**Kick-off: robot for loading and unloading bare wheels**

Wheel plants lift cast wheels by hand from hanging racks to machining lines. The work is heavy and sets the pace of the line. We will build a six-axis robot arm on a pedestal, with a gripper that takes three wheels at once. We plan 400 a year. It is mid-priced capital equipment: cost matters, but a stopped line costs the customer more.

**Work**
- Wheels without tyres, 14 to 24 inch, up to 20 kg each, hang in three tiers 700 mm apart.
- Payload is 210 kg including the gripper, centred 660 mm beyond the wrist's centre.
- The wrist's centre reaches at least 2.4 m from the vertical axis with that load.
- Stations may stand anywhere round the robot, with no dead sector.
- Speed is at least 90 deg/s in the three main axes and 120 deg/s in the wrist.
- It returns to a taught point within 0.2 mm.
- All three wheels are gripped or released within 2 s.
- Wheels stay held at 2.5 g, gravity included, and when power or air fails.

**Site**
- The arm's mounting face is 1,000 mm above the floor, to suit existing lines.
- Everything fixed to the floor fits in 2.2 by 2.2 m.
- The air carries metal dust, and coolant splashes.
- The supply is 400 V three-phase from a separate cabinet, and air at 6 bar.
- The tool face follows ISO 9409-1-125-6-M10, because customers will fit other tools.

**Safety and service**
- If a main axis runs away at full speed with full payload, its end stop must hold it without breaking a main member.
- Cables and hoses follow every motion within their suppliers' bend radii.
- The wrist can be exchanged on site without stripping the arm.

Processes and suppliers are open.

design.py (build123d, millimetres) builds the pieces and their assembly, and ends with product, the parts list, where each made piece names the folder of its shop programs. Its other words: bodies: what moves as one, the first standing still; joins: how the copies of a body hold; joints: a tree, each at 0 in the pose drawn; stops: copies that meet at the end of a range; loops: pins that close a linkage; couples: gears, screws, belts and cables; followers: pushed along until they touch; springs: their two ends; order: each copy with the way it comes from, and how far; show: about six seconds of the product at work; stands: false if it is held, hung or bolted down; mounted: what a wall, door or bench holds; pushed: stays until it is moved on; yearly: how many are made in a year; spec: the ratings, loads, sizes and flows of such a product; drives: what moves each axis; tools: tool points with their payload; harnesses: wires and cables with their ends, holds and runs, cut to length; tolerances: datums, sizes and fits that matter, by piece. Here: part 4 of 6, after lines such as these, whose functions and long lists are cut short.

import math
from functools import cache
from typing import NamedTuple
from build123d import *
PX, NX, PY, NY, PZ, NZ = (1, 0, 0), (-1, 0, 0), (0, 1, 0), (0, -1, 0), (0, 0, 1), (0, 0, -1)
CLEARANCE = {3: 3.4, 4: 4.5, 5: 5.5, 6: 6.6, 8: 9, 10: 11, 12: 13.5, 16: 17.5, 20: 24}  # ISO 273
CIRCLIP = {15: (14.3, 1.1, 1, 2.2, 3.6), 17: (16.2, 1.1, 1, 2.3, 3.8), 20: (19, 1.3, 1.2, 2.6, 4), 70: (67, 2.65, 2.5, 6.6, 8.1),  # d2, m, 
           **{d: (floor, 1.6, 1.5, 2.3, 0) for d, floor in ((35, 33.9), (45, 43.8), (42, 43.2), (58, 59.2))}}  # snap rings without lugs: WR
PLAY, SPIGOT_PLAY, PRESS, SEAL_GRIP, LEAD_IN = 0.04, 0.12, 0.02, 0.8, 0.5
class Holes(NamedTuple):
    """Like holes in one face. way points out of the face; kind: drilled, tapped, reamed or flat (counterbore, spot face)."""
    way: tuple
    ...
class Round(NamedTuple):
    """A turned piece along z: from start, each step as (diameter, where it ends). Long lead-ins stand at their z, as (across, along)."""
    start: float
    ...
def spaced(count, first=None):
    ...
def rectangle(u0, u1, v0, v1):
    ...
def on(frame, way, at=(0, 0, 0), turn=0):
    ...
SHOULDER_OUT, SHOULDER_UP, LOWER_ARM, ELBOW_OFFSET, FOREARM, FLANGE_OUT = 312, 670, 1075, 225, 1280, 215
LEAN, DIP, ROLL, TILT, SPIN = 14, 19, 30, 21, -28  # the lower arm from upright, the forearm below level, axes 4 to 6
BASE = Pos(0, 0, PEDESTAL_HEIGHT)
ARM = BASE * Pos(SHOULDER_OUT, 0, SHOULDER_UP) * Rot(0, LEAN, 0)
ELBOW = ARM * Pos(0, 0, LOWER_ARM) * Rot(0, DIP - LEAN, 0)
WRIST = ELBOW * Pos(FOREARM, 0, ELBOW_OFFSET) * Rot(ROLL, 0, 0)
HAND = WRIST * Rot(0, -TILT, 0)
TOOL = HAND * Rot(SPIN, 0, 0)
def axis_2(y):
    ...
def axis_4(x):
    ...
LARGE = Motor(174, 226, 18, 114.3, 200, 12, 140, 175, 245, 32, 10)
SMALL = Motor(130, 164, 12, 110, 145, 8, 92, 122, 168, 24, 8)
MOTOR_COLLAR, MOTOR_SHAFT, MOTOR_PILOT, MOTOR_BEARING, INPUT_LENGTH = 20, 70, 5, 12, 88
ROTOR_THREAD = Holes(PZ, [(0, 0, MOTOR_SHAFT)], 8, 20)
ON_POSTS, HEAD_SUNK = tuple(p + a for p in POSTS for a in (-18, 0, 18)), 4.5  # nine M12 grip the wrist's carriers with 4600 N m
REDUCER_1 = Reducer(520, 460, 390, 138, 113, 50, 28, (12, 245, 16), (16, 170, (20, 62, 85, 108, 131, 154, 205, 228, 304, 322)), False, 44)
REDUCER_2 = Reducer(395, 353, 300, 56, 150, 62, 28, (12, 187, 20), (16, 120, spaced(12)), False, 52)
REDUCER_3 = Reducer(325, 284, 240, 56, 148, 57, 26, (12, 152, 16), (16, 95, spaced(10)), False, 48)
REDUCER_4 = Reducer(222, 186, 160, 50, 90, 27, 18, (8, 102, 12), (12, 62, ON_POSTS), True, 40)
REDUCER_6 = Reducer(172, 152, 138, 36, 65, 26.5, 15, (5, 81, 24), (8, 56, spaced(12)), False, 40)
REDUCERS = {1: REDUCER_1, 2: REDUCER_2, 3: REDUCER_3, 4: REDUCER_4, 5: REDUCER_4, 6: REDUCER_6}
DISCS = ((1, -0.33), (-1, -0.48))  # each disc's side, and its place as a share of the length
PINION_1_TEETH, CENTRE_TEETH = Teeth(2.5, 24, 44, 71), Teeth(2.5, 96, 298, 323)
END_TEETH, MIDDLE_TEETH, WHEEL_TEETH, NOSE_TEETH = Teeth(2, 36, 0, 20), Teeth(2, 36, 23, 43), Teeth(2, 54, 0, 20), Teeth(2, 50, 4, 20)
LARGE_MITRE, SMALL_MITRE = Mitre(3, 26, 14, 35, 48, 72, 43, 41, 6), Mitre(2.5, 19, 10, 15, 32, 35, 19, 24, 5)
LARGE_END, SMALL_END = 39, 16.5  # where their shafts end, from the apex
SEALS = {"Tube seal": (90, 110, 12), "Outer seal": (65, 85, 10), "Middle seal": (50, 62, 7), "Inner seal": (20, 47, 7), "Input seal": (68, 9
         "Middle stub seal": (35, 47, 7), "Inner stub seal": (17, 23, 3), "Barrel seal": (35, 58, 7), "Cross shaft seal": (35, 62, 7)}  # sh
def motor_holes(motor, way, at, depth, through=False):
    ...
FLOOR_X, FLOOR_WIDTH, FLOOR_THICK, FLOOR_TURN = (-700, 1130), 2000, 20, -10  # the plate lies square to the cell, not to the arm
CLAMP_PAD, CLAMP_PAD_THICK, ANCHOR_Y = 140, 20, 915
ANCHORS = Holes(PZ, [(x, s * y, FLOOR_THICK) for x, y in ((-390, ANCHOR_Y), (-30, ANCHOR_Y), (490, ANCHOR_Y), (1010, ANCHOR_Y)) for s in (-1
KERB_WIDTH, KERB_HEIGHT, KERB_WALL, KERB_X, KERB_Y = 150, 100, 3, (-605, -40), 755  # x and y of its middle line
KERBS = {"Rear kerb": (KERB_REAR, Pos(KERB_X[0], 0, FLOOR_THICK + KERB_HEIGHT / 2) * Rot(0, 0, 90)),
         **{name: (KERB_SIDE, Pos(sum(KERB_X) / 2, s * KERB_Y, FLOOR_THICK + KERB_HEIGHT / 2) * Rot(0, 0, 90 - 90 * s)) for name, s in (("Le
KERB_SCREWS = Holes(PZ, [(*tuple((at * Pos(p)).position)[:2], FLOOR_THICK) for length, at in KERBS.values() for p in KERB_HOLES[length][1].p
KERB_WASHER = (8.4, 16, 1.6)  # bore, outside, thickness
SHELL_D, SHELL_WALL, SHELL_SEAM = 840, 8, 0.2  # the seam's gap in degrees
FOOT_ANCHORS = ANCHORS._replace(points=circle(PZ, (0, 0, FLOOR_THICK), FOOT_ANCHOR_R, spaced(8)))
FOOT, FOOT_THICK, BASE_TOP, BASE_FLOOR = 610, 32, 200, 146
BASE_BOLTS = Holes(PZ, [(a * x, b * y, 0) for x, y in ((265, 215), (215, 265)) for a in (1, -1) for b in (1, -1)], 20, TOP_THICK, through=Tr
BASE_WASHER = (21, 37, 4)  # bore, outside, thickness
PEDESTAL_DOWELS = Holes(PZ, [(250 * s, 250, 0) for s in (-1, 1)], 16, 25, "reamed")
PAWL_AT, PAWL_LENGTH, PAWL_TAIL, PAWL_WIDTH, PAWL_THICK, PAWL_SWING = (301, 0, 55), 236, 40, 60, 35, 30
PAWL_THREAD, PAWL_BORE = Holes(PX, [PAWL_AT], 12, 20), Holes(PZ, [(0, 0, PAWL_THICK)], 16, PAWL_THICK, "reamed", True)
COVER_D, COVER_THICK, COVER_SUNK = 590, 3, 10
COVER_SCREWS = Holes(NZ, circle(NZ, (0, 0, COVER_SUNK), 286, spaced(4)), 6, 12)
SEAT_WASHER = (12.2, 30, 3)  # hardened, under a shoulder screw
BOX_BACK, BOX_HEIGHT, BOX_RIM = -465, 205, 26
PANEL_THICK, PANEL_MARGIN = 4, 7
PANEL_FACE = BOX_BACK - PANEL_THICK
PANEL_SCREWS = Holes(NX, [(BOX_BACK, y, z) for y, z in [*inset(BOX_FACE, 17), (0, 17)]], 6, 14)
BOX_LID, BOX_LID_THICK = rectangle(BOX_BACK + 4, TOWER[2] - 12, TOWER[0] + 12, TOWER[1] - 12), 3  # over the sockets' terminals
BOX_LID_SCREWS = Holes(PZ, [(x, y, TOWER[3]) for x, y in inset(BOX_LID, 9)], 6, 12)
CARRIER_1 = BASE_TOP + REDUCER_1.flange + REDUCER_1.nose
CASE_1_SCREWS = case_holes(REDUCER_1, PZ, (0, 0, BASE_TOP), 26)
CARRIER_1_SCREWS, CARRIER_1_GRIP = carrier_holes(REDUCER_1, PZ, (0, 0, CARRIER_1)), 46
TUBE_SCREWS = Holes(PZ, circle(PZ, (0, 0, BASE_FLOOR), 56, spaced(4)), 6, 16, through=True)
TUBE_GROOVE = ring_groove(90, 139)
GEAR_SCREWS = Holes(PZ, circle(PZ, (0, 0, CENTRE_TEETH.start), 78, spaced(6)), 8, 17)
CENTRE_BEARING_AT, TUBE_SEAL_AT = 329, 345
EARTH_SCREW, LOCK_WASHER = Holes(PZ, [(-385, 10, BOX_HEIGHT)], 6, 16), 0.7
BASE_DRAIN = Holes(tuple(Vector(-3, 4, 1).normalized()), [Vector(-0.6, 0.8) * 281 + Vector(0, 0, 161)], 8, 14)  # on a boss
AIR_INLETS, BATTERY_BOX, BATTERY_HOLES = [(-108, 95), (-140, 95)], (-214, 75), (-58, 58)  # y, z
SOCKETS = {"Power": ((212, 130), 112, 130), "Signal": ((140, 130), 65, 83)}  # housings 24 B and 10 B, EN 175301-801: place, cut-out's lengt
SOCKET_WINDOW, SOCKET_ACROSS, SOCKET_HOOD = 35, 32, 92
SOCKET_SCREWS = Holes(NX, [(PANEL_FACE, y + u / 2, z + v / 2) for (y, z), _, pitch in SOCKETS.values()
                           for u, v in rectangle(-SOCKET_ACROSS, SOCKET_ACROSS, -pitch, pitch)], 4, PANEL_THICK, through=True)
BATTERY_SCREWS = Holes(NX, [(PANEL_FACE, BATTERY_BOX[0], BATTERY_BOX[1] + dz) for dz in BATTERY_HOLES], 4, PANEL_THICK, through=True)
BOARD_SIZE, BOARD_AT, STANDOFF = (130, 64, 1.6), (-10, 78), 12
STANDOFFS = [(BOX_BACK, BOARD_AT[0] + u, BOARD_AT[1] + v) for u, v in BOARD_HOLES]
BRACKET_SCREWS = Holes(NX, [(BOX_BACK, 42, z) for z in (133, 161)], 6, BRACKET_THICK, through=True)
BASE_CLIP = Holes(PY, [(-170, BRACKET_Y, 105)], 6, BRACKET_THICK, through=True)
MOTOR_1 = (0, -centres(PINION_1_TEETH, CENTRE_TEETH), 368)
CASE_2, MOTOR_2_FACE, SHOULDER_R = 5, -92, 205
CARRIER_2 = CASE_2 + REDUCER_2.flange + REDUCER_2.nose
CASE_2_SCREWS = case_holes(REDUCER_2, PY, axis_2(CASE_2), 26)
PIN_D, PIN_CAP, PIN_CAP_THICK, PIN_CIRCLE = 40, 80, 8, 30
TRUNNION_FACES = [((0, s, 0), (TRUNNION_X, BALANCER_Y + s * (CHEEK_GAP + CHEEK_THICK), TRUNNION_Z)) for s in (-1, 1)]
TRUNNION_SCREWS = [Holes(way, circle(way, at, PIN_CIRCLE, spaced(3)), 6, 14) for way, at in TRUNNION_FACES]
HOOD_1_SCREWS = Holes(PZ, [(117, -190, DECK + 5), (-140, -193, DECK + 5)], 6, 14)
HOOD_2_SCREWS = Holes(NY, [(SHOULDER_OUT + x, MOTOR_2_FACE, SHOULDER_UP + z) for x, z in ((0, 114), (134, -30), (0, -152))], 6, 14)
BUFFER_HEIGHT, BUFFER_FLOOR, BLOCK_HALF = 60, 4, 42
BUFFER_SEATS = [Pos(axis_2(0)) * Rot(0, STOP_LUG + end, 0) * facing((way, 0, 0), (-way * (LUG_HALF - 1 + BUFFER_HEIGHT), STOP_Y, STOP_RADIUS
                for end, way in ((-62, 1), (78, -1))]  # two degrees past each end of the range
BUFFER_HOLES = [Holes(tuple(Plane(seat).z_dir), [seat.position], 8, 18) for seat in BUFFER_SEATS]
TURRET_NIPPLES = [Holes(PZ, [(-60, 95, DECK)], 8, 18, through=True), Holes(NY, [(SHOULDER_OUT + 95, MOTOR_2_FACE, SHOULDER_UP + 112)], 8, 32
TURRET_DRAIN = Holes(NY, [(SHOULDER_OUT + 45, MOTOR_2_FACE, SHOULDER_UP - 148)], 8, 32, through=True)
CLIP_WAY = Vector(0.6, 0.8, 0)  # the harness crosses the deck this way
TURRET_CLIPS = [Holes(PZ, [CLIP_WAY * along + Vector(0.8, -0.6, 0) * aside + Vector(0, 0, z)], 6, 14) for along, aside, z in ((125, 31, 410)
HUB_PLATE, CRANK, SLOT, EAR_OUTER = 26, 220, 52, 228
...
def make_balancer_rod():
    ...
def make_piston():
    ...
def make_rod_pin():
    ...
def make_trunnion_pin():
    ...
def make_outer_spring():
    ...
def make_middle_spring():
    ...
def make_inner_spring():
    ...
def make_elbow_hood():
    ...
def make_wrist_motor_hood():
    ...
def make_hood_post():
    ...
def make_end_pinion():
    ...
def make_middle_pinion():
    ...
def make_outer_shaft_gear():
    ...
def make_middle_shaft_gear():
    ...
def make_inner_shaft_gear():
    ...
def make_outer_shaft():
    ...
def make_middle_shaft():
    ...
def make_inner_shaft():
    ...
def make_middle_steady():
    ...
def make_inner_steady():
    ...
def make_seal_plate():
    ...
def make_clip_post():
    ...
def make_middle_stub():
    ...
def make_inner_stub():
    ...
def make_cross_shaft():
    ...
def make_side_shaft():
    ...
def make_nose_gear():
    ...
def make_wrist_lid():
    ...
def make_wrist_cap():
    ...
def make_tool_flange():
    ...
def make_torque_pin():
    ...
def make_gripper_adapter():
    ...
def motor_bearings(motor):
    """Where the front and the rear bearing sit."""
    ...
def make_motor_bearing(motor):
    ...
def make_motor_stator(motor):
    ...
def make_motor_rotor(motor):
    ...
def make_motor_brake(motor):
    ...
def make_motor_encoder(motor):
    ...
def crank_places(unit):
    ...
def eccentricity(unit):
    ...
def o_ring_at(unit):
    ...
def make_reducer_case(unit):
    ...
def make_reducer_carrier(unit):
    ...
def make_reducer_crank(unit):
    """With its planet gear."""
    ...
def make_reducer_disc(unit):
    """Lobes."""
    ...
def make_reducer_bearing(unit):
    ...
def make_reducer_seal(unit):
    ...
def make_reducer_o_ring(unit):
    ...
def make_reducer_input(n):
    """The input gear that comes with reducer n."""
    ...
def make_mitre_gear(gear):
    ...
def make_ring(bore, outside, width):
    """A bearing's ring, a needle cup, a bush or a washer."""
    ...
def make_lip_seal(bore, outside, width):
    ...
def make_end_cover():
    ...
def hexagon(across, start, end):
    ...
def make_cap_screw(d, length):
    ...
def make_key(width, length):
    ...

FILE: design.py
def make_cable_hood(kind):
    body = SOCKETS[kind][2] / 2 - 7
    with BuildPart() as hood:
        add([slab(PZ, 16, rectangle(-24, 24, -body - 3, body + 3), 58, 6, edge=5), hexagon(32, 74, SOCKET_HOOD)])
        add([slab(PZ, 18, rectangle(-28, 28, (body - 13) * s, (body + 6) * s), 14, 3) for s in (-1, 1)])  # locking levers
        cut(slab(PZ, 16, rectangle(-21, 21, -body, body), 10, 4))
    return hood.part


def make_battery_box():
    with BuildPart() as box:
        add([slab(PZ, 0, rectangle(-20, 20, -65, 65), 4, 4), slab(PZ, 0, rectangle(-42, 42, -50, 50), 72, 8), slab(PZ, 72, rectangle(-38, 38, -46, 46), 8, 6, edge=3)])
        cut(*[rod(PZ, (0, v, 0), CLEARANCE[4], 4) for v in BATTERY_HOLES])
    return box.part


@cache
def make_bulkhead(grip):
    """A bulkhead air union or M12 feed-through, with an M14 x 1 barrel."""
    with BuildPart() as part:
        add([hexagon(19, 0, 6), ring(0, 15, 6, 18), ring(0, 14, -grip - 12, 0)])
    return part.part


def make_bulkhead_nut():
    with BuildPart() as nut:
        add(hexagon(19, -5, 0))
        cut(ring(0, 14, -5, 0))
    return nut.part


def make_standoff():
    with BuildPart() as standoff:
        add(hexagon(5.5, 0, STANDOFF))
        cut(ring(0, 3, 0, STANDOFF))
    return standoff.part


def sensor_foot(play):
    """The section of the T-slot, less play; the foot is drawn up against the lips."""
    mouth, lip, wide, deep = SENSOR_SLOT
    half = [(mouth / 2 - play, 1), (mouth / 2 - play, -lip), (wide / 2 - play, -lip), (wide / 2 - play, play - deep)]
    return half + [(-v, w) for v, w in reversed(half)]


def make_jaw_sensor():
    width, length, height = SENSOR
    with BuildPart() as sensor:
        add(slab(PZ, SLOT_PLAY, rectangle(-width / 2, width / 2, -length / 2, length / 2), height - SLOT_PLAY, 3, edge=1))
        add(slab(PY, -length / 2, sensor_foot(SLOT_PLAY), length))
        machine(SENSOR_SCREWS)
    return sensor.part


def make_swivel_rotor():
    with BuildPart() as rotor:
        add(turned(Round(FLANGE_OUT + 1, [(SWIVEL_SLEEVE + 6, SWIVEL_BACK), (SWIVEL_SLEEVE - PLAY, SWIVEL_SPLIT), (SWIVEL_D, FRAME_AT)], [(ADAPTER_D, FRAME_AT)])))
        add(slab(PZ, SWIVEL_SPLIT + 1, rectangle(-30, 30, ROTOR_PORTS[0][1], -115), 25, 4))
        machine(SWIVEL_SCREWS)
    return rotor.part


def make_swivel_stator():
    back, front, r, pin = SWIVEL_BACK + PLAY, SWIVEL_SPLIT - 0.2, SWIVEL_D / 2, TORQUE_THREAD.points[0][1]
    with BuildPart() as stator:
        add(spun([(SWIVEL_SLEEVE / 2, back), (r - 22, back), (r, back + SWIVEL_CONE), (r, front), (SWIVEL_SLEEVE / 2, front)]))
        add([slab(PZ, STATOR_BLOCK_Z[0], STATOR_BLOCK, STATOR_BLOCK_Z[1] - STATOR_BLOCK_Z[0], 4), slab(PZ, 240, rectangle(r - 20, pin + 18, -18, 18), 12, 15)])
        cut(rod(PZ, (pin, 0, back), TORQUE_PIN.outside[-1][0] + 0.4, 40))
        machine(TAIL_SCREWS)
    return stator.part


def make_cylinder_body():
    length, width, height = CYLINDER
    with BuildPart() as body:
        add(slab(PX, 0, rectangle(-width / 2, width / 2, 0, height), GUIDE_BLOCK, 3))
        add(slab(PX, GUIDE_BLOCK, rectangle(-BARREL_WIDTH / 2, BARREL_WIDTH / 2, BARREL_BACK, height), length - GUIDE_BLOCK, 15))
        cut(rod(PX, (0, 0, height / 2), 16, 30), *[rod(PX, (0, v, height / 2), GUIDE_ROD_D, GUIDE_BLOCK) for v in GUIDE_RODS])
        cut(rod(PX, (22, 0, height / 2), CYLINDER_BORE, STROKE + 16))
        cut(slab(PX, 0, [(v, height + w) for v, w in sensor_foot(0)], length))
        cut(*[rod(PZ, (*p, 0), CLEARANCE[6], height) for p in CYLINDER_HOLES])
        machine(*GUIDE_FRAME_SCREWS)
    return body.part


def make_cylinder_slide():
    _, width, height = CYLINDER
    with BuildPart() as slide:
        add(slab(NX, -2, rectangle(3 - width / 2, width / 2 - 3, 14, height - 14), SLIDE_PLATE, 3))
        add([rod(PX, (-2, v, height / 2), GUIDE_ROD_D - PLAY, GUIDE_BLOCK + STROKE + 10) for v in GUIDE_RODS])
        add([rod(PX, (-2, 0, height / 2), 16 - PLAY, STROKE + 25), rod(PX, (STROKE + 22, 0, height / 2), CYLINDER_BORE - PLAY, 16)])
        cut(*[rod(NX, (-2, p[1], height / 2), JAW_SCREWS.d, SLIDE_PLATE) for p in JAW_SCREWS.points])
    return slide.part


def make_block(size, holes):
    """A valve or the junction block."""
    with BuildPart() as block:
        add(slab(PZ, 0, rectangle(-size[0] / 2, size[0] / 2, -size[1] / 2, size[1] / 2), size[2], 4, edge=1.5))
        cut(*[rod(PZ, (*p, 0), CLEARANCE[5], size[2]) for p in holes])
    return block.part


# ================================================================ where each copy sits, and on which body
PLACES, SCREWS, BEARINGS = {}, {}, {}


def put(name, body, *places):
    PLACES.setdefault(name, []).extend((body, at) for at in places)


def put_at(name, body, frame, holes, height=0):
    put(name, body, *[on(frame, holes.way, p) for p in holes.lifted(height)])


def screw_in(name, length, body, frame, holes, grip):
    SCREWS[name] = holes.d, length
    put_at(name, body, frame, holes, grip)


def screw_hood(body, frame, holes, grip=HOOD_TAB):
    put_at("Hood washer", body, frame, holes, grip)
    screw_in("Hood screw", 16, body, frame, holes, grip + HOOD_WASHER)


def bearing(name, size, outer_body, inner_body, at):
    """size: the catalogue number, bore, outside diameter, width and grams."""
    BEARINGS[name] = size
    put(f"{name} outer ring", outer_body, at)
    put(f"{name} inner ring", inner_body, at)


def make_bearing_ring(name, outer):
    _, bore, outside, width, _ = BEARINGS[name]
    gap, seat = (PLAY / 2, outside / 2) if outer else (0, bore / 2)
    land, bead = (bore / 2 + share * (outside - bore) + gap for share in (0.13, 0.25))
    return spun([(seat, 0), (land, 0), (land, 0.25 * width), (bead, 0.4 * width), (bead, 0.6 * width), (land, 0.75 * width), (land, width), (seat, width)])


def keys(body, frame, seats):
    for seat in seats:
        put(f"Key {seat.width}x{seat.length}", body, frame * key_floor(seat).location)


def circlips(body, frame, grooves):
    for groove in grooves:
        put(f"Circlip {groove.d}", body, frame * Pos(0, 0, (groove.start + groove.end - CIRCLIP[groove.d][2]) / 2))


def o_ring(name, body, frame, groove):
    put(name, body, frame * Pos(0, 0, (groove.start + groove.end) / 2))


def meshing(a, b, direction, turn=0):
    """The turn at which gear b, lying in that direction from gear a, meshes with it."""
    return direction + 180 + 180 / b.count + (direction - turn) * a.count / b.count


def placed(name, piece):
    return [at * piece for _, at in PLACES[name]]


def screws(name):
    return placed(name, make_cap_screw(*SCREWS[name]))


FLOOR, LINKS = Pos(), ["base", "turret", "lower arm", "forearm", "wrist", "tilt", "tool"]
ALONG_FOREARM, ALONG_WRIST, ALONG_HAND, ALONG_TOOL = on(ELBOW, PX, axis_4(0)), on(WRIST, PX), on(HAND, PX), on(TOOL, PX)
SHAFTS = ALONG_FOREARM * Rot(0, 0, ROLL)

# pedestal and base
CELL = Rot(0, 0, FLOOR_TURN)
put("Floor plate", "base", CELL)
put_at("Clamp pad", "base", CELL, ANCHORS)
put_at("Anchor", "base", CELL, ANCHORS, CLAMP_PAD_THICK)
put_at("Foot anchor", "base", CELL, FOOT_ANCHORS)
for name, (_, at) in KERBS.items():
    put(name, "base", CELL * at)
put_at("Kerb washer", "base", CELL, KERB_SCREWS, KERB_WALL)
screw_in("Kerb screw", 20, "base", CELL, KERB_SCREWS, KERB_WALL + KERB_WASHER[2])
put("Pedestal shell", "base", Pos(0, 0, FLOOR_THICK) * Rot(0, 0, 225))
put("Pedestal rib", "base", *[Rot(0, 0, a) * Pos(SHELL_D / 2, 0, FLOOR_THICK) * Rot(90, 0, 0) for a in spaced(4, 0)])
for name in ("Pedestal top", "Base", "Base cover", "Connector panel", "Box lid", "Trunk bracket", "Guard tube"):
    put(name, "base", BASE)
screw_in("Cover screw", 12, "base", BASE, COVER_SCREWS, COVER_THICK)
screw_in("Box lid screw", 12, "base", BASE, BOX_LID_SCREWS, BOX_LID_THICK)
put_at("Base dowel", "base", BASE, PEDESTAL_DOWELS, -PEDESTAL_DOWELS.depth)
put_at("Base washer", "base", BASE, BASE_BOLTS, FOOT_THICK)
screw_in("Base bolt", 70, "base", BASE, BASE_BOLTS, FOOT_THICK + BASE_WASHER[2])
PAWL = on(BASE, PX, PAWL_AT) * Pos(0, 0, SEAT_WASHER[2])
put_at("Seat washer", "base", BASE, PAWL_THREAD)
put("Stop pawl", "pawl", PAWL)
put("Pawl screw", "base", PAWL)
put("Pawl washer", "base", PAWL * Pos(0, 0, PAWL_THICK + 0.5))
screw_in("Tube screw", 20, "base", BASE, TUBE_SCREWS, 8)
o_ring("Tube O-ring", "base", BASE, TUBE_GROOVE)
put_at("Earth screw", "base", BASE, EARTH_SCREW, 1 + LOCK_WASHER)  # over the earth lead's ring terminal
screw_in("Panel screw", 16, "base", BASE, PANEL_SCREWS, PANEL_THICK)
screw_in("Bracket screw", 12, "base", BASE, BRACKET_SCREWS, PANEL_THICK)
for name, spots in (*[(f"{kind} {part}", [at]) for kind, (at, *_) in SOCKETS.items() for part in ("socket", "hood")], ("Battery box", [BATTERY_BOX]), ("Air inlet", AIR_INLETS)):
    put(name, "base", *[on(BASE, NX, (PANEL_FACE, *spot)) for spot in spots])
put("Bulkhead nut", "base", *[on(BASE, NX, (BOX_BACK, *spot)) for spot in AIR_INLETS])
screw_in("Socket screw", 8, "base", BASE, SOCKET_SCREWS, 4)
screw_in("Socket screw", 8, "base", BASE, BATTERY_SCREWS, 4)
put_at("Standoff", "base", BASE, Holes(PX, STANDOFFS, 3, 0))
screw_in("Standoff screw", 8, "base", BASE, Holes(NX, STANDOFFS, 3, 0), PANEL_THICK)
screw_in("Board screw", 8, "base", BASE, Holes(PX, STANDOFFS, 3, 0), STANDOFF + BOARD_SIZE[2])
put("Encoder board", "base", on(BASE, PX, (BOX_BACK + STANDOFF, *BOARD_AT)))

# motors: the body that carries each, its flange, the way its sockets look, the turn of its rotor
MOTORS = {1: ("turret", on(BASE, NZ, MOTOR_1), 180, 180 / PINION_1_TEETH.count), 2: ("turret", on(BASE, PY, axis_2(MOTOR_2_FACE)), -90, 0),
          3: ("forearm", on(ELBOW, PY, (0, MOTOR_3_FACE, 0)), -90, 0),
          **{n: ("forearm", on(ELBOW, PX, WRIST_MOTOR[n]), -90 if n == 4 else 180, meshing(WHEEL_TEETH, END_TEETH, a, ROLL)) for n, a in WRIST_MOTOR_ANGLE.items()}}
ROTOR = {n: at * Rot(0, 0, turn) for n, (_, at, _, turn) in MOTORS.items()}
STATOR = {n: at * Rot(0, 0, turn) for n, (_, at, turn, _) in MOTORS.items()}
COUPLED = {5: [4], 6: [4, 5]}  # the axes that each drive passes through, with which its motor turns too
for n, (body, at, _, _) in MOTORS.items():
    size, motor = ("Large", LARGE) if n < 4 else ("Small", SMALL)
    for part in ("stator", "brake", "encoder"):
        put(f"{size} motor {part}", body, STATOR[n])
    put(f"{size} motor rotor", f"rotor {n}", ROTOR[n])
    for rides_on, seat in zip([f"rotor {n} with axis {k}" for k in COUPLED.get(n, [])] + [body, body], motor_bearings(motor)):
        put(f"{size} motor bearing", rides_on, STATOR[n] * seat)
    screw_in(f"{size} motor screw", 35 if n < 4 else 25, body, at, motor_holes(motor, NZ, (0, 0, 0), 0), motor.flange)
PINION_END = MOTOR_COLLAR + WRIST_PINION_LENGTH
put("Turret pinion", "rotor 1", ROTOR[1])
put("End pinion", "rotor 4", ROTOR[4] * Pos(0, 0, PINION_END) * Rot(180, 0, 0))
put("Middle pinion", "rotor 5", ROTOR[5] * Pos(0, 0, MOTOR_COLLAR))
put("End pinion", "rotor 6", ROTOR[6] * Pos(0, 0, MOTOR_COLLAR))
for n in (1, 4, 5, 6):
    end = Holes(PZ, [(0, 0, PINION_END if n > 1 else PINION_1_TEETH.end)], ROTOR_THREAD.d, 0)
    put_at("Pinion washer", f"rotor {n}", ROTOR[n], end)
    screw_in(*(("Wrist pinion screw", 35) if n > 1 else ("Turret pinion screw", 20)), f"rotor {n}", ROTOR[n], end, 3)

# reducers: size, then body and place of the case and of the carrier
UNITS = {1: ("Base", "base", Pos(0, 0, CARRIER_1) * BASE, "turret", Pos(0, 0, CARRIER_1) * BASE),
         2: ("Shoulder", "turret", on(BASE, PY, axis_2(CARRIER_2)), "lower arm", on(ARM, PY, (0, CARRIER_2, 0))),
         3: ("Elbow", "forearm", on(ELBOW, PY, (0, CARRIER_3, 0)), "lower arm", on(ARM, PY, (0, CARRIER_3, LOWER_ARM))),
         4: ("Wrist", "forearm", ALONG_FOREARM * Pos(0, 0, FOREARM + CARRIER_4), "wrist", on(WRIST, PX, (CARRIER_4, 0, 0))),
         5: ("Wrist", "tilt", on(HAND, PY, (0, -BARREL_HALF, 0)), "wrist", on(WRIST, PY, (0, -BARREL_HALF, 0), CARRIER_5_TURN)),
         6: ("Flange", "tilt", on(HAND, PX, (CARRIER_6, 0, 0)), "tool", on(TOOL, PX, (CARRIER_6, 0, 0)))}
SIDE_TURN = 180 - TILT

INPUTS = {1: ("centre gear", 0), 2: ("rotor 2", -LEAN), 3: ("rotor 3", DIP - LEAN), 4: ("shaft 4", 0),
          5: ("input 5", 180 / LARGE_MITRE.count - 90 - CARRIER_5_TURN), 6: ("input 6", meshing(NOSE_TEETH, NOSE_TEETH, 180, SIDE_TURN) - SPIN)}
INPUT = {n: UNITS[n][4] * Rot(0, 0, turn) for n, (_, turn) in INPUTS.items()}
for n, (size, fixed, case, moving, carrier) in UNITS.items():
    unit = REDUCERS[n]
    put(f"{size} reducer case", fixed, case)
    put(f"{size} reducer bearing", fixed, case * Pos(0, 0, -0.32 * unit.length), case * Pos(0, 0, -0.77 * unit.length))
    put(f"{size} reducer seal", fixed, case * Pos(0, 0, -0.105 * unit.length) * Rot(180, 0, 0))
    put(f"{size} reducer O-ring", fixed, case * Pos(0, 0, o_ring_at(unit)))
    put(f"{size} reducer carrier", moving, carrier)
    put(f"{size} reducer crank", moving, *[carrier * at for at in crank_places(unit)])
    put(f"{size} reducer disc", moving, *[carrier * Pos(s * eccentricity(unit), 0, z * unit.length) for s, z in DISCS])
    put(f"Input gear {n}", INPUTS[n][0], INPUT[n])
for n in (2, 3):
    screw_in("Input gear screw", 55, f"rotor {n}", ROTOR[n], ROTOR_THREAD, MOTOR_COLLAR + INPUT_LENGTH - MOTOR_SHAFT)

# turret
put("Turret", "turret", BASE)
put("Centre gear", "centre gear", BASE)
screw_in("Centre gear screw", 30, "centre gear", BASE, GEAR_SCREWS, 16)
bearing("Centre bearing", ("6824", 120, 150, 16, 560), "turret", "centre gear", BASE * Pos(0, 0, CENTRE_BEARING_AT))
put("Tube seal", "turret", on(BASE, NZ, (0, 0, TUBE_SEAL_AT + 13)))
screw_in("Base case screw", 50, "base", BASE, CASE_1_SCREWS, REDUCER_1.flange)
screw_in("Turret screw", 70, "turret", BASE, CARRIER_1_SCREWS, CARRIER_1_GRIP)
screw_in("Shoulder case screw", 50, "turret", BASE, CASE_2_SCREWS, REDUCER_2.flange)
put("Buffer", "turret", *[BASE * seat for seat in BUFFER_SEATS])
for holes in BUFFER_HOLES:
    screw_in("Buffer screw", 20, "turret", BASE, holes, BUFFER_FLOOR)
put("Turret hood", "turret", BASE)
put("Shoulder hood", "turret", BASE * Pos(axis_2(0)))
for holes in (HOOD_1_SCREWS, HOOD_2_SCREWS):
    screw_hood("turret", BASE, holes)

# lower arm and balancer
put("Lower arm", "lower arm", ARM)
screw_in("Shoulder screw", 50, "lower arm", ARM, CARRIER_2_SCREWS, HUB_PLATE)
screw_in("Elbow screw", 50, "lower arm", ARM, CARRIER_3_SCREWS, HUB_PLATE)
put("Balancer can", "can", BALANCER)
put("Balancer lid", "can", BALANCER)
screw_in("Balancer lid screw", 12, "can", BALANCER, CAN_LID_SCREWS, CAN_LID_THICK)
put("Balancer cap", "can", on(BALANCER, PX))
put("Rod bush", "can", on(BALANCER, PX, (CAN_CAP.start + 3, 0, 0)))
screw_in("Cap screw", 30, "can", BALANCER, CAP_SCREWS, 16)
for name in SPRINGS:
    put(name, "can", on(EYE, PX, (PISTON_SEAT, 0, 0)))
put("Balancer rod", "rod", on(EYE, PX))
put("Piston", "rod", on(EYE, PX))
put("Rod nut", "rod", on(EYE, NX, (PISTON_AT, 0, 0)))
put("Rod eye", "rod", EYE * Rot(90, 0, 0))
put("Pivot needle bearing", "rod", *[on(EYE, way, Vector(way) * (EYE_WIDTH / 2 - LEAD_IN - CUP_WIDTH)) for way in (PY, NY)])
put("Eye washer", "lower arm", *[on(EYE, way, Vector(way) * (EYE_WIDTH / 2 + EYE_FLOAT)) for way in (PY, NY)])
put("Rod pin", "lower arm", on(ARM, PY, ROD_PIN_AT))
screw_in("Pin screw", 20, "lower arm", ARM, ROD_PIN_SCREWS, PIN_CAP_THICK)
for (way, at), holes in zip(TRUNNION_FACES, TRUNNION_SCREWS):
    put("Pivot needle bearing", "can", on(BALANCER, way, Vector(way) * CUP_FLOOR))
    put("Trunnion washer", "can", on(BALANCER, way, Vector(way) * (CUP_FLOOR - 1)))
    put("Trunnion pin", "turret", on(BASE, way, at))
    screw_in("Pin screw", 20, "turret", BASE, holes, PIN_CAP_THICK)

# elbow and forearm
for name in ("Elbow housing", "Motor plate", "Elbow hood", "Wrist motor hood"):
    put(name, "forearm", ELBOW)
put("Forearm", "forearm", ALONG_FOREARM)
screw_in("Elbow case screw", 50, "forearm", ELBOW, CASE_3_SCREWS, REDUCER_3.flange)
put("Elbow buffer", "forearm", *[ELBOW * seat for seat in ELBOW_BUFFER_SEATS])
for holes in ELBOW_BUFFER_HOLES:
    screw_in("Elbow buffer screw", 12, "forearm", ELBOW, holes, ELBOW_BUFFER_FLOOR)
screw_in("Plate screw", 25, "forearm", ELBOW, PLATE_SCREWS, 9)
put_at("Plate dowel", "forearm", ELBOW, PLATE_DOWELS, -10)
screw_in("Forearm screw", 40, "forearm", ELBOW, FOREARM_SCREWS, FOREARM_FLANGE)
screw_hood("forearm", ELBOW, HOOD_3_SCREWS)
put_at("Hood post", "forearm", ELBOW, HOOD_POSTS)
screw_hood("forearm", ELBOW, HOOD_POSTS._replace(d=HOOD_POST_THREAD.d), HOOD_DEPTH[4])
put("Outlet bracket", "forearm", ELBOW)
screw_in("Outlet screw", 16, "forearm", ELBOW, OUTLET_SCREWS, OUTLET_THICK)
put_at("Tool outlet", "forearm", ELBOW, OUTLETS)
put_at("Bulkhead nut", "forearm", ELBOW, OUTLETS, -OUTLET_THICK)
for n, name in ((4, "Outer"), (5, "Middle"), (6, "Inner")):
    put(f"{name} shaft", f"shaft {n}", SHAFTS)
    put(f"{name} shaft gear", f"shaft {n}", SHAFTS)
    circlips(f"shaft {n}", SHAFTS, WHEEL_GROOVES.get(n, INNER_GROOVES))
    for holes in HUB_PINS.get(n, []):
        put_at(f"{name} pin", f"shaft {n}", SHAFTS, holes, -PIN_LENGTH[n] - 0.3)
put("Middle steady", "shaft 5", SHAFTS)
put("Inner steady", "shaft 6", SHAFTS)
keys("shaft 6", SHAFTS, INNER_KEYS)
bearing("Rear bearing", ("16014", 70, 110, 13, 430), "forearm", "shaft 4", ALONG_FOREARM * Pos(0, 0, REAR_BEARING))
bearing("Middle bearing", ("6809-2RS", 45, 58, 7, 40), "shaft 4", "shaft 5", ALONG_FOREARM * Pos(0, 0, MIDDLE_BEARING))
bearing("Inner bearing", ("6004-2RS", 20, 42, 12, 69), "shaft 5", "shaft 6", ALONG_FOREARM * Pos(0, 0, INNER_BEARING))
for name, body, x in (("Outer seal", "forearm", REAR_SEAL + 10), ("Middle seal", "shaft 4", WHEELS[4].inside[0][1]), ("Inner seal", "shaft 5", WHEELS[5].inside[0][1])):
    put(name, body, on(ELBOW, NX, axis_4(x)))
put_at("Keeper washer", "forearm", ELBOW, REAR_KEEPERS)
screw_in("Keeper screw", 12, "forearm", ELBOW, REAR_KEEPERS, HOOD_WASHER)
put("Seal plate", "forearm", ALONG_FOREARM)
o_ring("Plate O-ring", "forearm", ALONG_FOREARM, SEAL_PLATE_GROOVE)
put("Input seal", "forearm", ALONG_FOREARM * Pos(0, 0, SEAL_PLATE.start + LEAD_IN))
screw_in("Wrist case screw", 35, "forearm", ALONG_FOREARM, CASE_4_SCREWS, REDUCER_4.flange)

# wrist
CROSS, SIDEWAYS = on(WRIST, PY, turn=90), on(HAND, PX, (0, SIDE, 0), SIDE_TURN)
put("Wrist body", "wrist", WRIST)
put("Port cover", "wrist", ALONG_WRIST * Pos(0, 0, PORT_FACE - 11))
for n, name in ((5, "Middle stub"), (6, "Inner stub")):
    put(name, f"shaft {n}", ALONG_WRIST)
    keys(f"shaft {n}", ALONG_WRIST, STUB_KEYS[n])
    circlips(f"shaft {n}", ALONG_WRIST, STUB_GROOVES[n])
for z, shim in zip(NECK_BEARINGS, (-SHIM, 10)):
    bearing("Neck bearing", ("6907-2RS", 35, 55, 10, 75), "wrist", "shaft 5", ALONG_WRIST * Pos(0, 0, z))
    put("Shim", "wrist", ALONG_WRIST * Pos(0, 0, z + shim))
put("Inner needle bearing", "shaft 5", *[ALONG_WRIST * Pos(0, 0, z) for z in (MIDDLE_STUB.inside[0][1] - 12, MIDDLE_STUB.inside[1][1])])
for name, body, z in (("Axial washer", "shaft 5", -LARGE_END), ("Thrust bearing", "shaft 6 with axis 5", 1 - LARGE_END), ("Axial washer", "shaft 6", 3 - LARGE_END),
                      ("Thrust washer", "shaft 6", STUB_BACK - 2.2), ("Inner stub seal", "shaft 5", STUB_BACK + 1), ("Middle stub seal", "shaft 4", STUB_SEAL_AT - FOREARM)):
    put(name, body, ALONG_WRIST * Pos(0, 0, z))
for holes in (CARRIER_4_SCREWS, CARRIER_5_SCREWS):
    screw_in("Wrist body screw", 90, "wrist", WRIST, holes, 0.85 * REDUCER_4.length - HEAD_SUNK)
put("Large mitre gear", "shaft 5", on(WRIST, NX))
put("Large mitre gear", "input 5", on(WRIST, NY, turn=-INPUTS[5][1] - CARRIER_5_TURN))
put("Small mitre gear", "shaft 6", on(WRIST, NX))
put("Small mitre gear", "cross shaft", CROSS)
put("Small mitre gear", "cross shaft", CROSS * Pos(0, 0, SIDE))
put("Small mitre gear", "side shaft", SIDEWAYS)
put("Cross shaft", "cross shaft", CROSS)
keys("cross shaft", CROSS, CROSS_KEYS)
circlips("cross shaft", CROSS, CROSS_GROOVES)
put("Side shaft", "side shaft", SIDEWAYS)
keys("side shaft", SIDEWAYS, SIDE_KEYS)
circlips("side shaft", SIDEWAYS, SIDE_GROOVES)
for n, groove in INPUT_GROOVES.items():
    circlips(f"input {n}", INPUT[n], [groove])
bearing("Mitre bearing", ("16006", 30, 55, 9, 85), "wrist", "cross shaft", CROSS * Pos(0, 0, MITRE_BEARING))
put("Barrel seal", "wrist", on(WRIST, NY, (0, BARREL_HALF, 0)))
bearing("Corner bearing", ("6205", 25, 52, 15, 128), "tilt", "side shaft", SIDEWAYS * Pos(0, 0, 40))
bearing("Side bearing", ("6006", 30, 55, 13, 115), "tilt", "side shaft", SIDEWAYS * Pos(0, 0, SIDE_BEARING))
put_at("Keeper washer", "tilt", HAND, KEEPER_SCREWS)
screw_in("Keeper screw", 12, "tilt", HAND, KEEPER_SCREWS, HOOD_WASHER)
bearing("Lid bearing", ("6002", 15, 32, 9, 30), "tilt", "cross shaft", CROSS * Pos(0, 0, WRIST_LID.start))
bearing("Nose bearing", ("6905", 25, 42, 9, 42), "tilt", "input 6", ALONG_HAND * Pos(0, 0, NOSE_BEARING))
circlips("tilt", ALONG_HAND, [NOSE_GROOVE])
put_at("Nose dowel", "tilt", HAND, NOSE_DOWELS, -NOSE_DOWELS.depth)
put("Cross shaft seal", "tilt", CROSS * Pos(0, 0, CROSS_SEAL_AT))
put("Nose gear", "side shaft", SIDEWAYS * Pos(0, 0, NOSE_GEAR_AT))
put("Nose gear", "input 6", INPUT[6] * Pos(0, 0, NOSE_BEARING - CARRIER_6) * Rot(180, 0, 0))
put("Tilt housing", "tilt", HAND)
put("Wrist nose", "tilt", HAND)
put("Wrist lid", "tilt", on(HAND, PY))
o_ring("Lid O-ring", "tilt", on(HAND, PY), LID_GROOVE)
put("Wrist cap", "tilt", on(HAND, NY))
bearing("Input bearing", ("6002", 15, 32, 9, 30), "tilt", "input 5", on(HAND, NY) * Pos(0, 0, WRIST_CAP.inside[1][1]))
put("Tool flange", "tool", ALONG_TOOL)
screw_in("Lid screw", 20, "tilt", HAND, LID_SCREWS, 10)
screw_in("Wrist cap screw", 70, "tilt", HAND, CASE_5_SCREWS, REDUCER_4.flange + WRIST_CAP_HOLES.depth)
screw_in("Nose screw", 25, "tilt", HAND, NOSE_SCREWS, NOSE_GRIP)
screw_in("Flange case screw", 25, "tilt", HAND, CASE_6_SCREWS, REDUCER_6.flange)
screw_in("Flange screw", 20, "tool", ALONG_TOOL, CARRIER_6_SCREWS, FLANGE_GRIP)
for body, frame, group in (("turret", BASE, TURRET_NIPPLES), ("forearm", ELBOW, HOUSING_NIPPLES), ("forearm", ALONG_FOREARM, [FOREARM_INLET]), ("wrist", WRIST, [MITRE_INLET]),
                           ("tilt", on(HAND, NY), [CAP_NIPPLE]), ("tilt", on(HAND, PY), [LID_PORT]), ("tilt", HAND, [NOSE_INLET]),
                           *[(*pin, [PIN_NIPPLE]) for pin in PLACES["Rod pin"] + PLACES["Trunnion pin"]]):
    for holes in group:
        put_at("Grease nipple", body, frame, holes)
for body, frame, group in (("base", BASE, [BASE_DRAIN]), ("turret", BASE, [TURRET_DRAIN]), ("forearm", ELBOW, HOUSING_DRAINS), ("wrist", WRIST, [WRIST_OUTLET, MITRE_OUTLET]),
                           ("tilt", HAND, [NOSE_DRAIN]), ("tool", ALONG_TOOL, [FLANGE_OUTLET])):
    for holes in group:  # each grease room has an inlet and an outlet, with its gears between them
        put_at("Grease plug", body, frame, holes)

# gripper
BEAMS = [ALONG_TOOL * Pos(0, z, BEAM_FACE) for z in TIERS]
SIDES = [beam * Rot(0, 0, turn) for beam in BEAMS for turn in (0, 180)]
JUNCTION_AT = ALONG_TOOL * Pos(0, JUNCTION_Z, UPRIGHT_BACK)
put("Gripper adapter", "tool", ALONG_TOOL)
put("Gripper plate", "tool", ALONG_TOOL)
put("Swivel rotor", "tool", ALONG_TOOL)
screw_in("Swivel screw", 30, "tool", ALONG_TOOL, SWIVEL_SCREWS, FRAME_THICK)
put("Swivel stator", "tilt", ALONG_HAND)
put("Swivel tail", "tilt", ALONG_HAND)
screw_in("Tail screw", 12, "tilt", ALONG_HAND, TAIL_SCREWS, TAIL_THICK)
put_at("Torque pin", "tilt", HAND, TORQUE_THREAD)
put_at("Tool dowel", "tool", ALONG_TOOL, TOOL_DOWEL)
screw_in("Tool screw", 30, "tool", ALONG_TOOL, TOOL_SCREWS, ADAPTER_FLOOR)
screw_in("Frame screw", 40, "tool", ALONG_TOOL, FRAME_SCREWS, FRAME_THICK)
put("Upright", "tool", *[TOOL * Pos(UPRIGHT_BACK + PROFILE / 2, y, 0) for y in (-UPRIGHT_Y, UPRIGHT_Y)])
screw_in("Upright screw", 35, "tool", ALONG_TOOL, UPRIGHT_SCREWS, FRAME_THICK)
put_at("Slot nut", "tool", ALONG_TOOL, UPRIGHT_SCREWS, -PROFILE_SLOT[1])
put("Junction block", "tool", JUNCTION_AT)
screw_in("Junction screw", 50, "tool", ALONG_TOOL, JUNCTION_SCREWS, JUNCTION[2])

for k, beam in enumerate(BEAMS, 1):
    put("Beam", "tool", beam)
    put("Jaw pinion", f"jaw pinion {k}", beam * Pos(0, 0, AXLE_WASHER + 0.2))
    put_at("Axle washer", "tool", beam, PINION_AXLE)
    put_at("Pinion axle", "tool", beam, PINION_AXLE, AXLE_WASHER)
    put_at("Guide washer", "tool", beam, RACK_GUIDES)
    put_at("Rack guide", "tool", beam, RACK_GUIDES, HOOD_WASHER)
    put("Jaw sensor", "tool", beam * SENSOR_AT.location)
    screw_in("Sensor screw", 16, "tool", beam * SENSOR_AT.location, SENSOR_SCREWS, 16 - SENSOR[2] - SENSOR_SLOT[3])
    put("Beam spacer", "tool", *[beam * Pos(y, 0, -BEAM_THICK) for y in (-UPRIGHT_Y, UPRIGHT_Y)])
    screw_in("Beam screw", 150, "tool", beam, BEAM_SCREWS, BEAM_GRIP)
    put_at("Slot nut", "tool", beam, BEAM_SCREWS, -SPACER[2] - PROFILE_SLOT[1])
    put("Valve", "tool", on(beam, NZ, (0, 0, -BEAM_THICK)))
    screw_in("Valve screw", 40, "tool", beam, VALVE_SCREWS, VALVE[2])
    screw_in("Cylinder screw", 75, "tool", beam, CYLINDER_SCREWS, CYLINDER[2])
for k, side in enumerate(SIDES, 1):
    cylinder, jaw = side * Pos(CYLINDER_AT, 0, 0), side * Pos(JAW_BACK, 0, CYLINDER[2] / 2) * Rot(0 if k % 2 else 180, 0, 0)
    rollers = ROLLER_HOLES if k % 2 else ROLLER_HOLES.from_behind()
    put("Cylinder body", "tool", cylinder)
    put("Cylinder slide", f"jaw {k}", cylinder)
    put("Guide frame", "tool", cylinder)
    for holes in GUIDE_FRAME_SCREWS:
        screw_in("Guide frame screw", 12, "tool", cylinder, holes, GUIDE_BAR[0])
    put("Jaw", f"jaw {k}", jaw)
    screw_in("Jaw screw", 40, f"jaw {k}", jaw, JAW_SCREWS, JAW_WEB)
    rack = side * Pos(0, 0, (CYLINDER[2] - JAW_THICK) / 2 - RACK_SPACER)
    put("Rack", f"jaw {k}", rack)
    put_at("Rack spacer", f"jaw {k}", rack, RACK_SCREWS)
    screw_in("Rack screw", 40, f"jaw {k}", rack, RACK_SCREWS, JAW_THICK + RACK_SPACER)
    put_at("Roller washer", f"jaw {k}", jaw, rollers)
    put_at("Roller", f"jaw {k}", jaw, rollers, SEAT_WASHER[2] + 0.2)
    put_at("Roller screw", f"jaw {k}", jaw, rollers, SEAT_WASHER[2])

# cable clips: piece, body, foot
CLIP_SIZES = {"Trunk clip": 38, "Arm clip": 30, "Conduit clip": 21}
POSTED = [on(ELBOW, NZ, BELLY_POST.points[0])] + [on(ALONG_FOREARM, holes.way, p) for holes in (FOREARM_POSTS, SIDE_POST) for p in holes.points]
UPRIGHT_CLIP = on(TOOL, NY, (UPRIGHT_BACK + PROFILE / 2, -UPRIGHT_Y - PROFILE / 2, -170))
ON_POST, ON_RAIL = Pos(0, 0, CLIP_POST_HEIGHT), Pos(0, 0, CLIP_POST_HEIGHT + RAIL_THICK)
CLIPS = {"base": ("Trunk clip", "base", on(BASE, PY, BASE_CLIP.points[0])),
         "tube": ("Trunk clip", "turret", BASE * Plane(TURRET_CLIPS[0].points[0], CLIP_WAY.cross(Vector(PZ)), PZ).location),
         "deck": ("Arm clip", "turret", BASE * Plane(TURRET_CLIPS[1].points[0], CLIP_WAY.cross(Vector(PZ)), PZ).location),
         "arm low": ("Arm clip", "lower arm", on(ARM, PY, ARM_CLIPS[0].points[0], 90)),
         "arm high": ("Arm clip", "lower arm", on(ARM, PY, ARM_CLIPS[1].points[0], 90)),
         "nose": ("Arm clip", "forearm", ELBOW * Plane(NOSE_CLIP.points[0], Vector(PX).cross(Vector(SLANT)), SLANT).location),
         "belly": ("Arm clip", "forearm", POSTED[0] * ON_POST * Rot(0, 0, -90)),
         "rear post": ("Conduit clip", "forearm", POSTED[1] * ON_RAIL * Rot(0, 0, 90)),
         "front post": ("Conduit clip", "forearm", POSTED[2] * ON_RAIL * Rot(0, 0, -42)),
         "upright": ("Conduit clip", "tool", UPRIGHT_CLIP * Rot(0, 0, 35)),
         "tail": ("Conduit clip", "tilt", on(ALONG_HAND, PZ, TAIL_CLIP.points[0])),
         "top edge": ("Conduit clip", "forearm", ELBOW * Plane(PLATE_CLIP.points[0], -TOP_EDGE, PLATE_CLIP.way).location),
         "side post": ("Conduit clip", "forearm", POSTED[3] * ON_POST * Rot(0, 0, -115))}
put("Clip post", "forearm", *POSTED)
put("Conduit rail", "forearm", POSTED[1] * ON_POST)
put("Clip nut", "tool", UPRIGHT_CLIP * Pos(0, 0, -PROFILE_SLOT[1]) * Rot(0, 0, 90))
for where, (name, body, at) in CLIPS.items():
    put(name, body, at)
    screw_in(*(("Conduit clip screw", 16) if where in ("rear post", "front post", "upright") else ("Clip screw", 12)), body, at, Holes(PZ, [(0, 0, 0)], 6, 0), 4)

if __name__ == "__main__":
    assembly = Compound(children=[
        *placed("Floor plate", make_floor_plate()),  # Floor plate
        *placed("Pedestal shell", make_pedestal_shell()),  # Pedestal shell
        *placed("Pedestal rib", make_pedestal_rib()),  # Pedestal rib
        *placed("Pedestal top", make_pedestal_top()),  # Pedestal top
        *placed("Base", make_base()),  # Base
        *placed("Base cover", make_base_cover()),  # Base cover
        *placed("Stop pawl", make_stop_pawl()),  # Stop pawl
        *placed("Trunk bracket", make_trunk_bracket()),  # Trunk bracket
        *placed("Connector panel", make_connector_panel()),  # Connector panel
        *placed("Encoder board", make_encoder_board()),  # Encoder board
        *placed("Guard tube", make_guard_tube()),  # Guard tube
        *placed("Centre gear", make_centre_gear()),  # Centre gear
        *placed("Turret", make_turret()),  # Turret
        *placed("Turret pinion", make_turret_pinion()),  # Turret pinion
        *placed("Turret hood", make_turret_hood()),  # Turret hood
        *placed("Shoulder hood", make_shoulder_hood()),  # Shoulder hood
        *placed("Buffer", make_buffer()),  # Buffer
        *placed("Lower arm", make_lower_arm()),  # Lower arm
        *placed("Balancer can", make_balancer_can()),  # Balancer can
        *placed("Balancer lid", make_balancer_lid()),  # Balancer lid
        *placed("Balancer cap", make_balancer_cap()),  # Balancer cap
        *placed("Balancer rod", make_balancer_rod()),  # Balancer rod
        *placed("Piston", make_piston()),  # Piston
        *placed("Rod eye", make_rod_eye()),  # Rod eye
        *placed("Rod pin", make_rod_pin()),  # Rod pin
        *placed("Trunnion pin", make_trunnion_pin()),  # Trunnion pin
        *placed("Outer spring", make_outer_spring()),  # Outer spring
        *placed("Middle spring", make_middle_spring()),  # Middle spring
        *placed("Inner spring", make_inner_spring()),  # Inner spring
        *placed("Elbow housing", make_elbow_housing()),  # Elbow housing
        *placed("Elbow buffer", make_elbow_buffer()),  # Elbow buffer
        *placed("Motor plate", make_motor_plate()),  # Motor plate
        *placed("Elbow hood", make_elbow_hood()),  # Elbow hood
        *placed("Wrist motor hood", make_wrist_motor_hood()),  # Wrist motor hood
        *placed("Hood post", make_hood_post()),  # Hood post
        *placed("End pinion", make_end_pinion()),  # End pinion
        *placed("Middle pinion", make_middle_pinion()),  # Middle pinion
        *placed("Outer shaft gear", make_outer_shaft_gear()),  # Outer shaft gear
        *placed("Middle shaft gear", make_middle_shaft_gear()),  # Middle shaft gear
        *placed("Inner shaft gear", make_inner_shaft_gear()),  # Inner shaft gear
        *placed("Outer shaft", make_outer_shaft()),  # Outer shaft
        *placed("Middle shaft", make_middle_shaft()),  # Middle shaft
        *placed("Inner shaft", make_inner_shaft()),  # Inner shaft
        *placed("Middle steady", make_middle_steady()),  # Middle steady
        *placed("Inner steady", make_inner_steady()),  # Inner steady
        *placed("Forearm", make_forearm()),  # Forearm
        *placed("Seal plate", make_seal_plate()),  # Seal plate
        *placed("Clip post", make_clip_post()),  # Clip post
        *placed("Conduit rail", make_conduit_rail()),  # Conduit rail
        *placed("Wrist body", make_wrist_body()),  # Wrist body
        *placed("Middle stub", make_middle_stub()),  # Middle stub
        *placed("Inner stub", make_inner_stub()),  # Inner stub
        *placed("Cross shaft", make_cross_shaft()),  # Cross shaft
        *placed("Side shaft", make_side_shaft()),  # Side shaft
        *placed("Nose gear", make_nose_gear()),  # Nose gear
        *placed("Tilt housing", make_tilt_housing()),  # Tilt housing
        *placed("Wrist nose", make_wrist_nose()),  # Wrist nose
        *placed("Wrist lid", make_wrist_lid()),  # Wrist lid
        *placed("Wrist cap", make_wrist_cap()),  # Wrist cap
        *placed("Tool flange", make_tool_flange()),  # Tool flange
        *placed("Gripper adapter", make_gripper_adapter()),  # Gripper adapter
        *placed("Gripper plate", make_gripper_plate()),  # Gripper plate
        *placed("Upright", make_upright()),  # Upright
        *placed("Beam spacer", make_beam_spacer()),  # Beam spacer
        *placed("Beam", make_beam()),  # Beam
        *placed("Jaw", make_jaw()),  # Jaw
        *placed("Roller", make_roller()),  # Roller
        *placed("Rack", make_rack()),  # Rack
        *placed("Jaw pinion", make_jaw_pinion()),  # Jaw pinion
        *placed("Clamp pad", make_clamp_pad()),  # Clamp pad
        *placed("Rear kerb", make_rear_kerb()),  # Rear kerb
        *placed("Left kerb", make_left_kerb()),  # Left kerb
        *placed("Right kerb", make_right_kerb()),  # Right kerb
        *placed("Box lid", make_box_lid()),  # Box lid
        *placed("Guide frame", make_guide_frame()),  # Guide frame
        *placed("Torque pin", make_torque_pin()),  # Torque pin
        *placed("Swivel tail", make_swivel_tail()),  # Swivel tail
        *placed("Outlet bracket", make_outlet_bracket()),  # Outlet bracket
        *placed("Large motor stator", make_motor_stator(LARGE)),  # Large motor stator
        *placed("Large motor rotor", make_motor_rotor(LARGE)),  # Large motor rotor
        *placed("Large motor bearing", make_motor_bearing(LARGE)),  # Large motor bearing
        *placed("Large motor brake", make_motor_brake(LARGE)),  # Large motor brake
        *placed("Large motor encoder", make_motor_encoder(LARGE)),  # Large motor encoder
        *placed("Small motor stator", make_motor_stator(SMALL)),  # Small motor stator
        *placed("Small motor rotor", make_motor_rotor(SMALL)),  # Small motor rotor
        *placed("Small motor bearing", make_motor_bearing(SMALL)),  # Small motor bearing
        *placed("Small motor brake", make_motor_brake(SMALL)),  # Small motor brake
        *placed("Small motor encoder", make_motor_encoder(SMALL)),  # Small motor encoder
        *placed("Base reducer case", make_reducer_case(REDUCER_1)),  # Base reducer case
        *placed("Base reducer carrier", make_reducer_carrier(REDUCER_1)),  # Base reducer carrier
        *placed("Base reducer crank", make_reducer_crank(REDUCER_1)),  # Base reducer crank
        *placed("Base reducer disc", make_reducer_disc(REDUCER_1)),  # Base reducer disc
        *placed("Base reducer bearing", make_reducer_bearing(REDUCER_1)),  # Base reducer bearing
        *placed("Base reducer seal", make_reducer_seal(REDUCER_1)),  # Base reducer seal
        *placed("Base reducer O-ring", make_reducer_o_ring(REDUCER_1)),  # Base reducer O-ring
        *placed("Shoulder reducer case", make_reducer_case(REDUCER_2)),  # Shoulder reducer case
        *placed("Shoulder reducer carrier", make_reducer_carrier(REDUCER_2)),  # Shoulder reducer carrier
        *placed("Shoulder reducer crank", make_reducer_crank(REDUCER_2)),  # Shoulder reducer crank
        *placed("Shoulder reducer disc", make_reducer_disc(REDUCER_2)),  # Shoulder reducer disc
        *placed("Shoulder reducer bearing", make_reducer_bearing(REDUCER_2)),  # Shoulder reducer bearing
        *placed("Shoulder reducer seal", make_reducer_seal(REDUCER_2)),  # Shoulder reducer seal
        *placed("Shoulder reducer O-ring", make_reducer_o_ring(REDUCER_2)),  # Shoulder reducer O-ring
        *placed("Elbow reducer case", make_reducer_case(REDUCER_3)),  # Elbow reducer case
        *placed("Elbow reducer carrier", make_reducer_carrier(REDUCER_3)),  # Elbow reducer carrier
        *placed("Elbow reducer crank", make_reducer_crank(REDUCER_3)),  # Elbow reducer crank
        *placed("Elbow reducer disc", make_reducer_disc(REDUCER_3)),  # Elbow reducer disc
        *placed("Elbow reducer bearing", make_reducer_bearing(REDUCER_3)),  # Elbow reducer bearing
        *placed("Elbow reducer seal", make_reducer_seal(REDUCER_3)),  # Elbow reducer seal
        *placed("Elbow reducer O-ring", make_reducer_o_ring(REDUCER_3)),  # Elbow reducer O-ring
        *placed("Wrist reducer case", make_reducer_case(REDUCER_4)),  # Wrist reducer case
        *placed("Wrist reducer carrier", make_reducer_carrier(REDUCER_4)),  # Wrist reducer carrier
        *placed("Wrist reducer crank", make_reducer_crank(REDUCER_4)),  # Wrist reducer crank
        *placed("Wrist reducer disc", make_reducer_disc(REDUCER_4)),  # Wrist reducer disc
        *placed("Wrist reducer bearing", make_reducer_bearing(REDUCER_4)),  # Wrist reducer bearing
        *placed("Wrist reducer seal", make_reducer_seal(REDUCER_4)),  # Wrist reducer seal
        *placed("Wrist reducer O-ring", make_reducer_o_ring(REDUCER_4)),  # Wrist reducer O-ring
        *placed("Flange reducer case", make_reducer_case(REDUCER_6)),  # Flange reducer case
        *placed("Flange reducer carrier", make_reducer_carrier(REDUCER_6)),  # Flange reducer carrier
        *placed("Flange reducer crank", make_reducer_crank(REDUCER_6)),  # Flange reducer crank
        *placed("Flange reducer disc", make_reducer_disc(REDUCER_6)),  # Flange reducer disc
        *placed("Flange reducer bearing", make_reducer_bearing(REDUCER_6)),  # Flange reducer bearing
        *placed("Flange reducer seal", make_reducer_seal(REDUCER_6)),  # Flange reducer seal
        *placed("Flange reducer O-ring", make_reducer_o_ring(REDUCER_6)),  # Flange reducer O-ring
        *placed("Input gear 1", make_reducer_input(1)),  # Input gear 1
        *placed("Input gear 2", make_reducer_input(2)),  # Input gear 2
        *placed("Input gear 3", make_reducer_input(3)),  # Input gear 3
        *placed("Input gear 4", make_reducer_input(4)),  # Input gear 4
        *placed("Input gear 5", make_reducer_input(5)),  # Input gear 5
        *placed("Input gear 6", make_reducer_input(6)),  # Input gear 6
        *placed("Centre bearing outer ring", make_bearing_ring("Centre bearing", True)),  # Centre bearing outer ring
        *placed("Centre bearing inner ring", make_bearing_ring("Centre bearing", False)),  # Centre bearing inner ring
        *placed("Rear bearing outer ring", make_bearing_ring("Rear bearing", True)),  # Rear bearing outer ring
        *placed("Rear bearing inner ring", make_bearing_ring("Rear bearing", False)),  # Rear bearing inner ring
        *placed("Middle bearing outer ring", make_bearing_ring("Middle bearing", True)),  # Middle bearing outer ring
        *placed("Middle bearing inner ring", make_bearing_ring("Middle bearing", False)),  # Middle bearing inner ring
        *placed("Inner bearing outer ring", make_bearing_ring("Inner bearing", True)),  # Inner bearing outer ring
        *placed("Inner bearing inner ring", make_bearing_ring("Inner bearing", False)),  # Inner bearing inner ring
        *placed("Input bearing outer ring", make_bearing_ring("Input bearing", True)),  # Input bearing outer ring
        *placed("Input bearing inner ring", make_bearing_ring("Input bearing", False)),  # Input bearing inner ring
        *placed("Neck bearing outer ring", make_bearing_ring("Neck bearing", True)),  # Neck bearing outer ring
        *placed("Neck bearing inner ring", make_bearing_ring("Neck bearing", False)),  # Neck bearing inner ring
        *placed("Mitre bearing outer ring", make_bearing_ring("Mitre bearing", True)),  # Mitre bearing outer ring
        *placed("Mitre bearing inner ring", make_bearing_ring("Mitre bearing", False)),  # Mitre bearing inner ring
        *placed("Corner bearing outer ring", make_bearing_ring("Corner bearing", True)),  # Corner bearing outer ring
        *placed("Corner bearing inner ring", make_bearing_ring("Corner bearing", False)),  # Corner bearing inner ring
        *placed("Side bearing outer ring", make_bearing_ring("Side bearing", True)),  # Side bearing outer ring
        *placed("Side bearing inner ring", make_bearing_ring("Side bearing", False)),  # Side bearing inner ring
        *placed("Lid bearing outer ring", make_bearing_ring("Lid bearing", True)),  # Lid bearing outer ring
        *placed("Lid bearing inner ring", make_bearing_ring("Lid bearing", False)),  # Lid bearing inner ring
        *placed("Nose bearing outer ring", make_bearing_ring("Nose bearing", True)),  # Nose bearing outer ring
        *placed("Nose bearing inner ring", make_bearing_ring("Nose bearing", False)),  # Nose bearing inner ring
        *placed("Large mitre gear", make_mitre_gear(LARGE_MITRE)),  # Large mitre gear
        *placed("Small mitre gear", make_mitre_gear(SMALL_MITRE)),  # Small mitre gear
        *placed("Pivot needle bearing", make_ring(PIN_D + PLAY / 2, 47 + CUP_OVER, CUP_WIDTH)),  # Pivot needle bearing
        *placed("Inner needle bearing", make_ring(17 + PLAY, 23, 12)),  # Inner needle bearing
        *placed("Thrust bearing", make_ring(17.1, 30, 2)),  # Thrust bearing
        *placed("Axial washer", make_ring(17.1, 30, 1)),  # Axial washer
        *placed("Thrust washer", make_ring(17.1, 28, 2)),  # Thrust washer
        *placed("Shim", make_ring(48, 54.8, SHIM)),  # Shim
        *placed("Rod bush", make_ring(40 + PLAY, 44 + 2 * PRESS, 50)),  # Rod bush
        *placed("Hood washer", make_ring(6.4, 18, HOOD_WASHER)),  # Hood washer
        *placed("Pinion washer", make_ring(8.4, 40, 3)),  # Pinion washer
        *placed("Tube seal", make_lip_seal(*SEALS["Tube seal"])),  # Tube seal
        *placed("Cross shaft seal", make_lip_seal(*SEALS["Cross shaft seal"])),  # Cross shaft seal
        *placed("Outer seal", make_lip_seal(*SEALS["Outer seal"])),  # Outer seal
        *placed("Middle seal", make_lip_seal(*SEALS["Middle seal"])),  # Middle seal
        *placed("Inner seal", make_lip_seal(*SEALS["Inner seal"])),  # Inner seal
        *placed("Middle stub seal", make_lip_seal(*SEALS["Middle stub seal"])),  # Middle stub seal
        *placed("Inner stub seal", make_lip_seal(*SEALS["Inner stub seal"])),  # Inner stub seal
        *placed("Barrel seal", make_lip_seal(*SEALS["Barrel seal"])),  # Barrel seal
        *placed("Port cover", make_end_cover()),  # Port cover
        *placed("Key 6x18", make_key(6, 18)),  # Key 6x18
        *placed("Key 5x12", make_key(5, 12)),  # Key 5x12
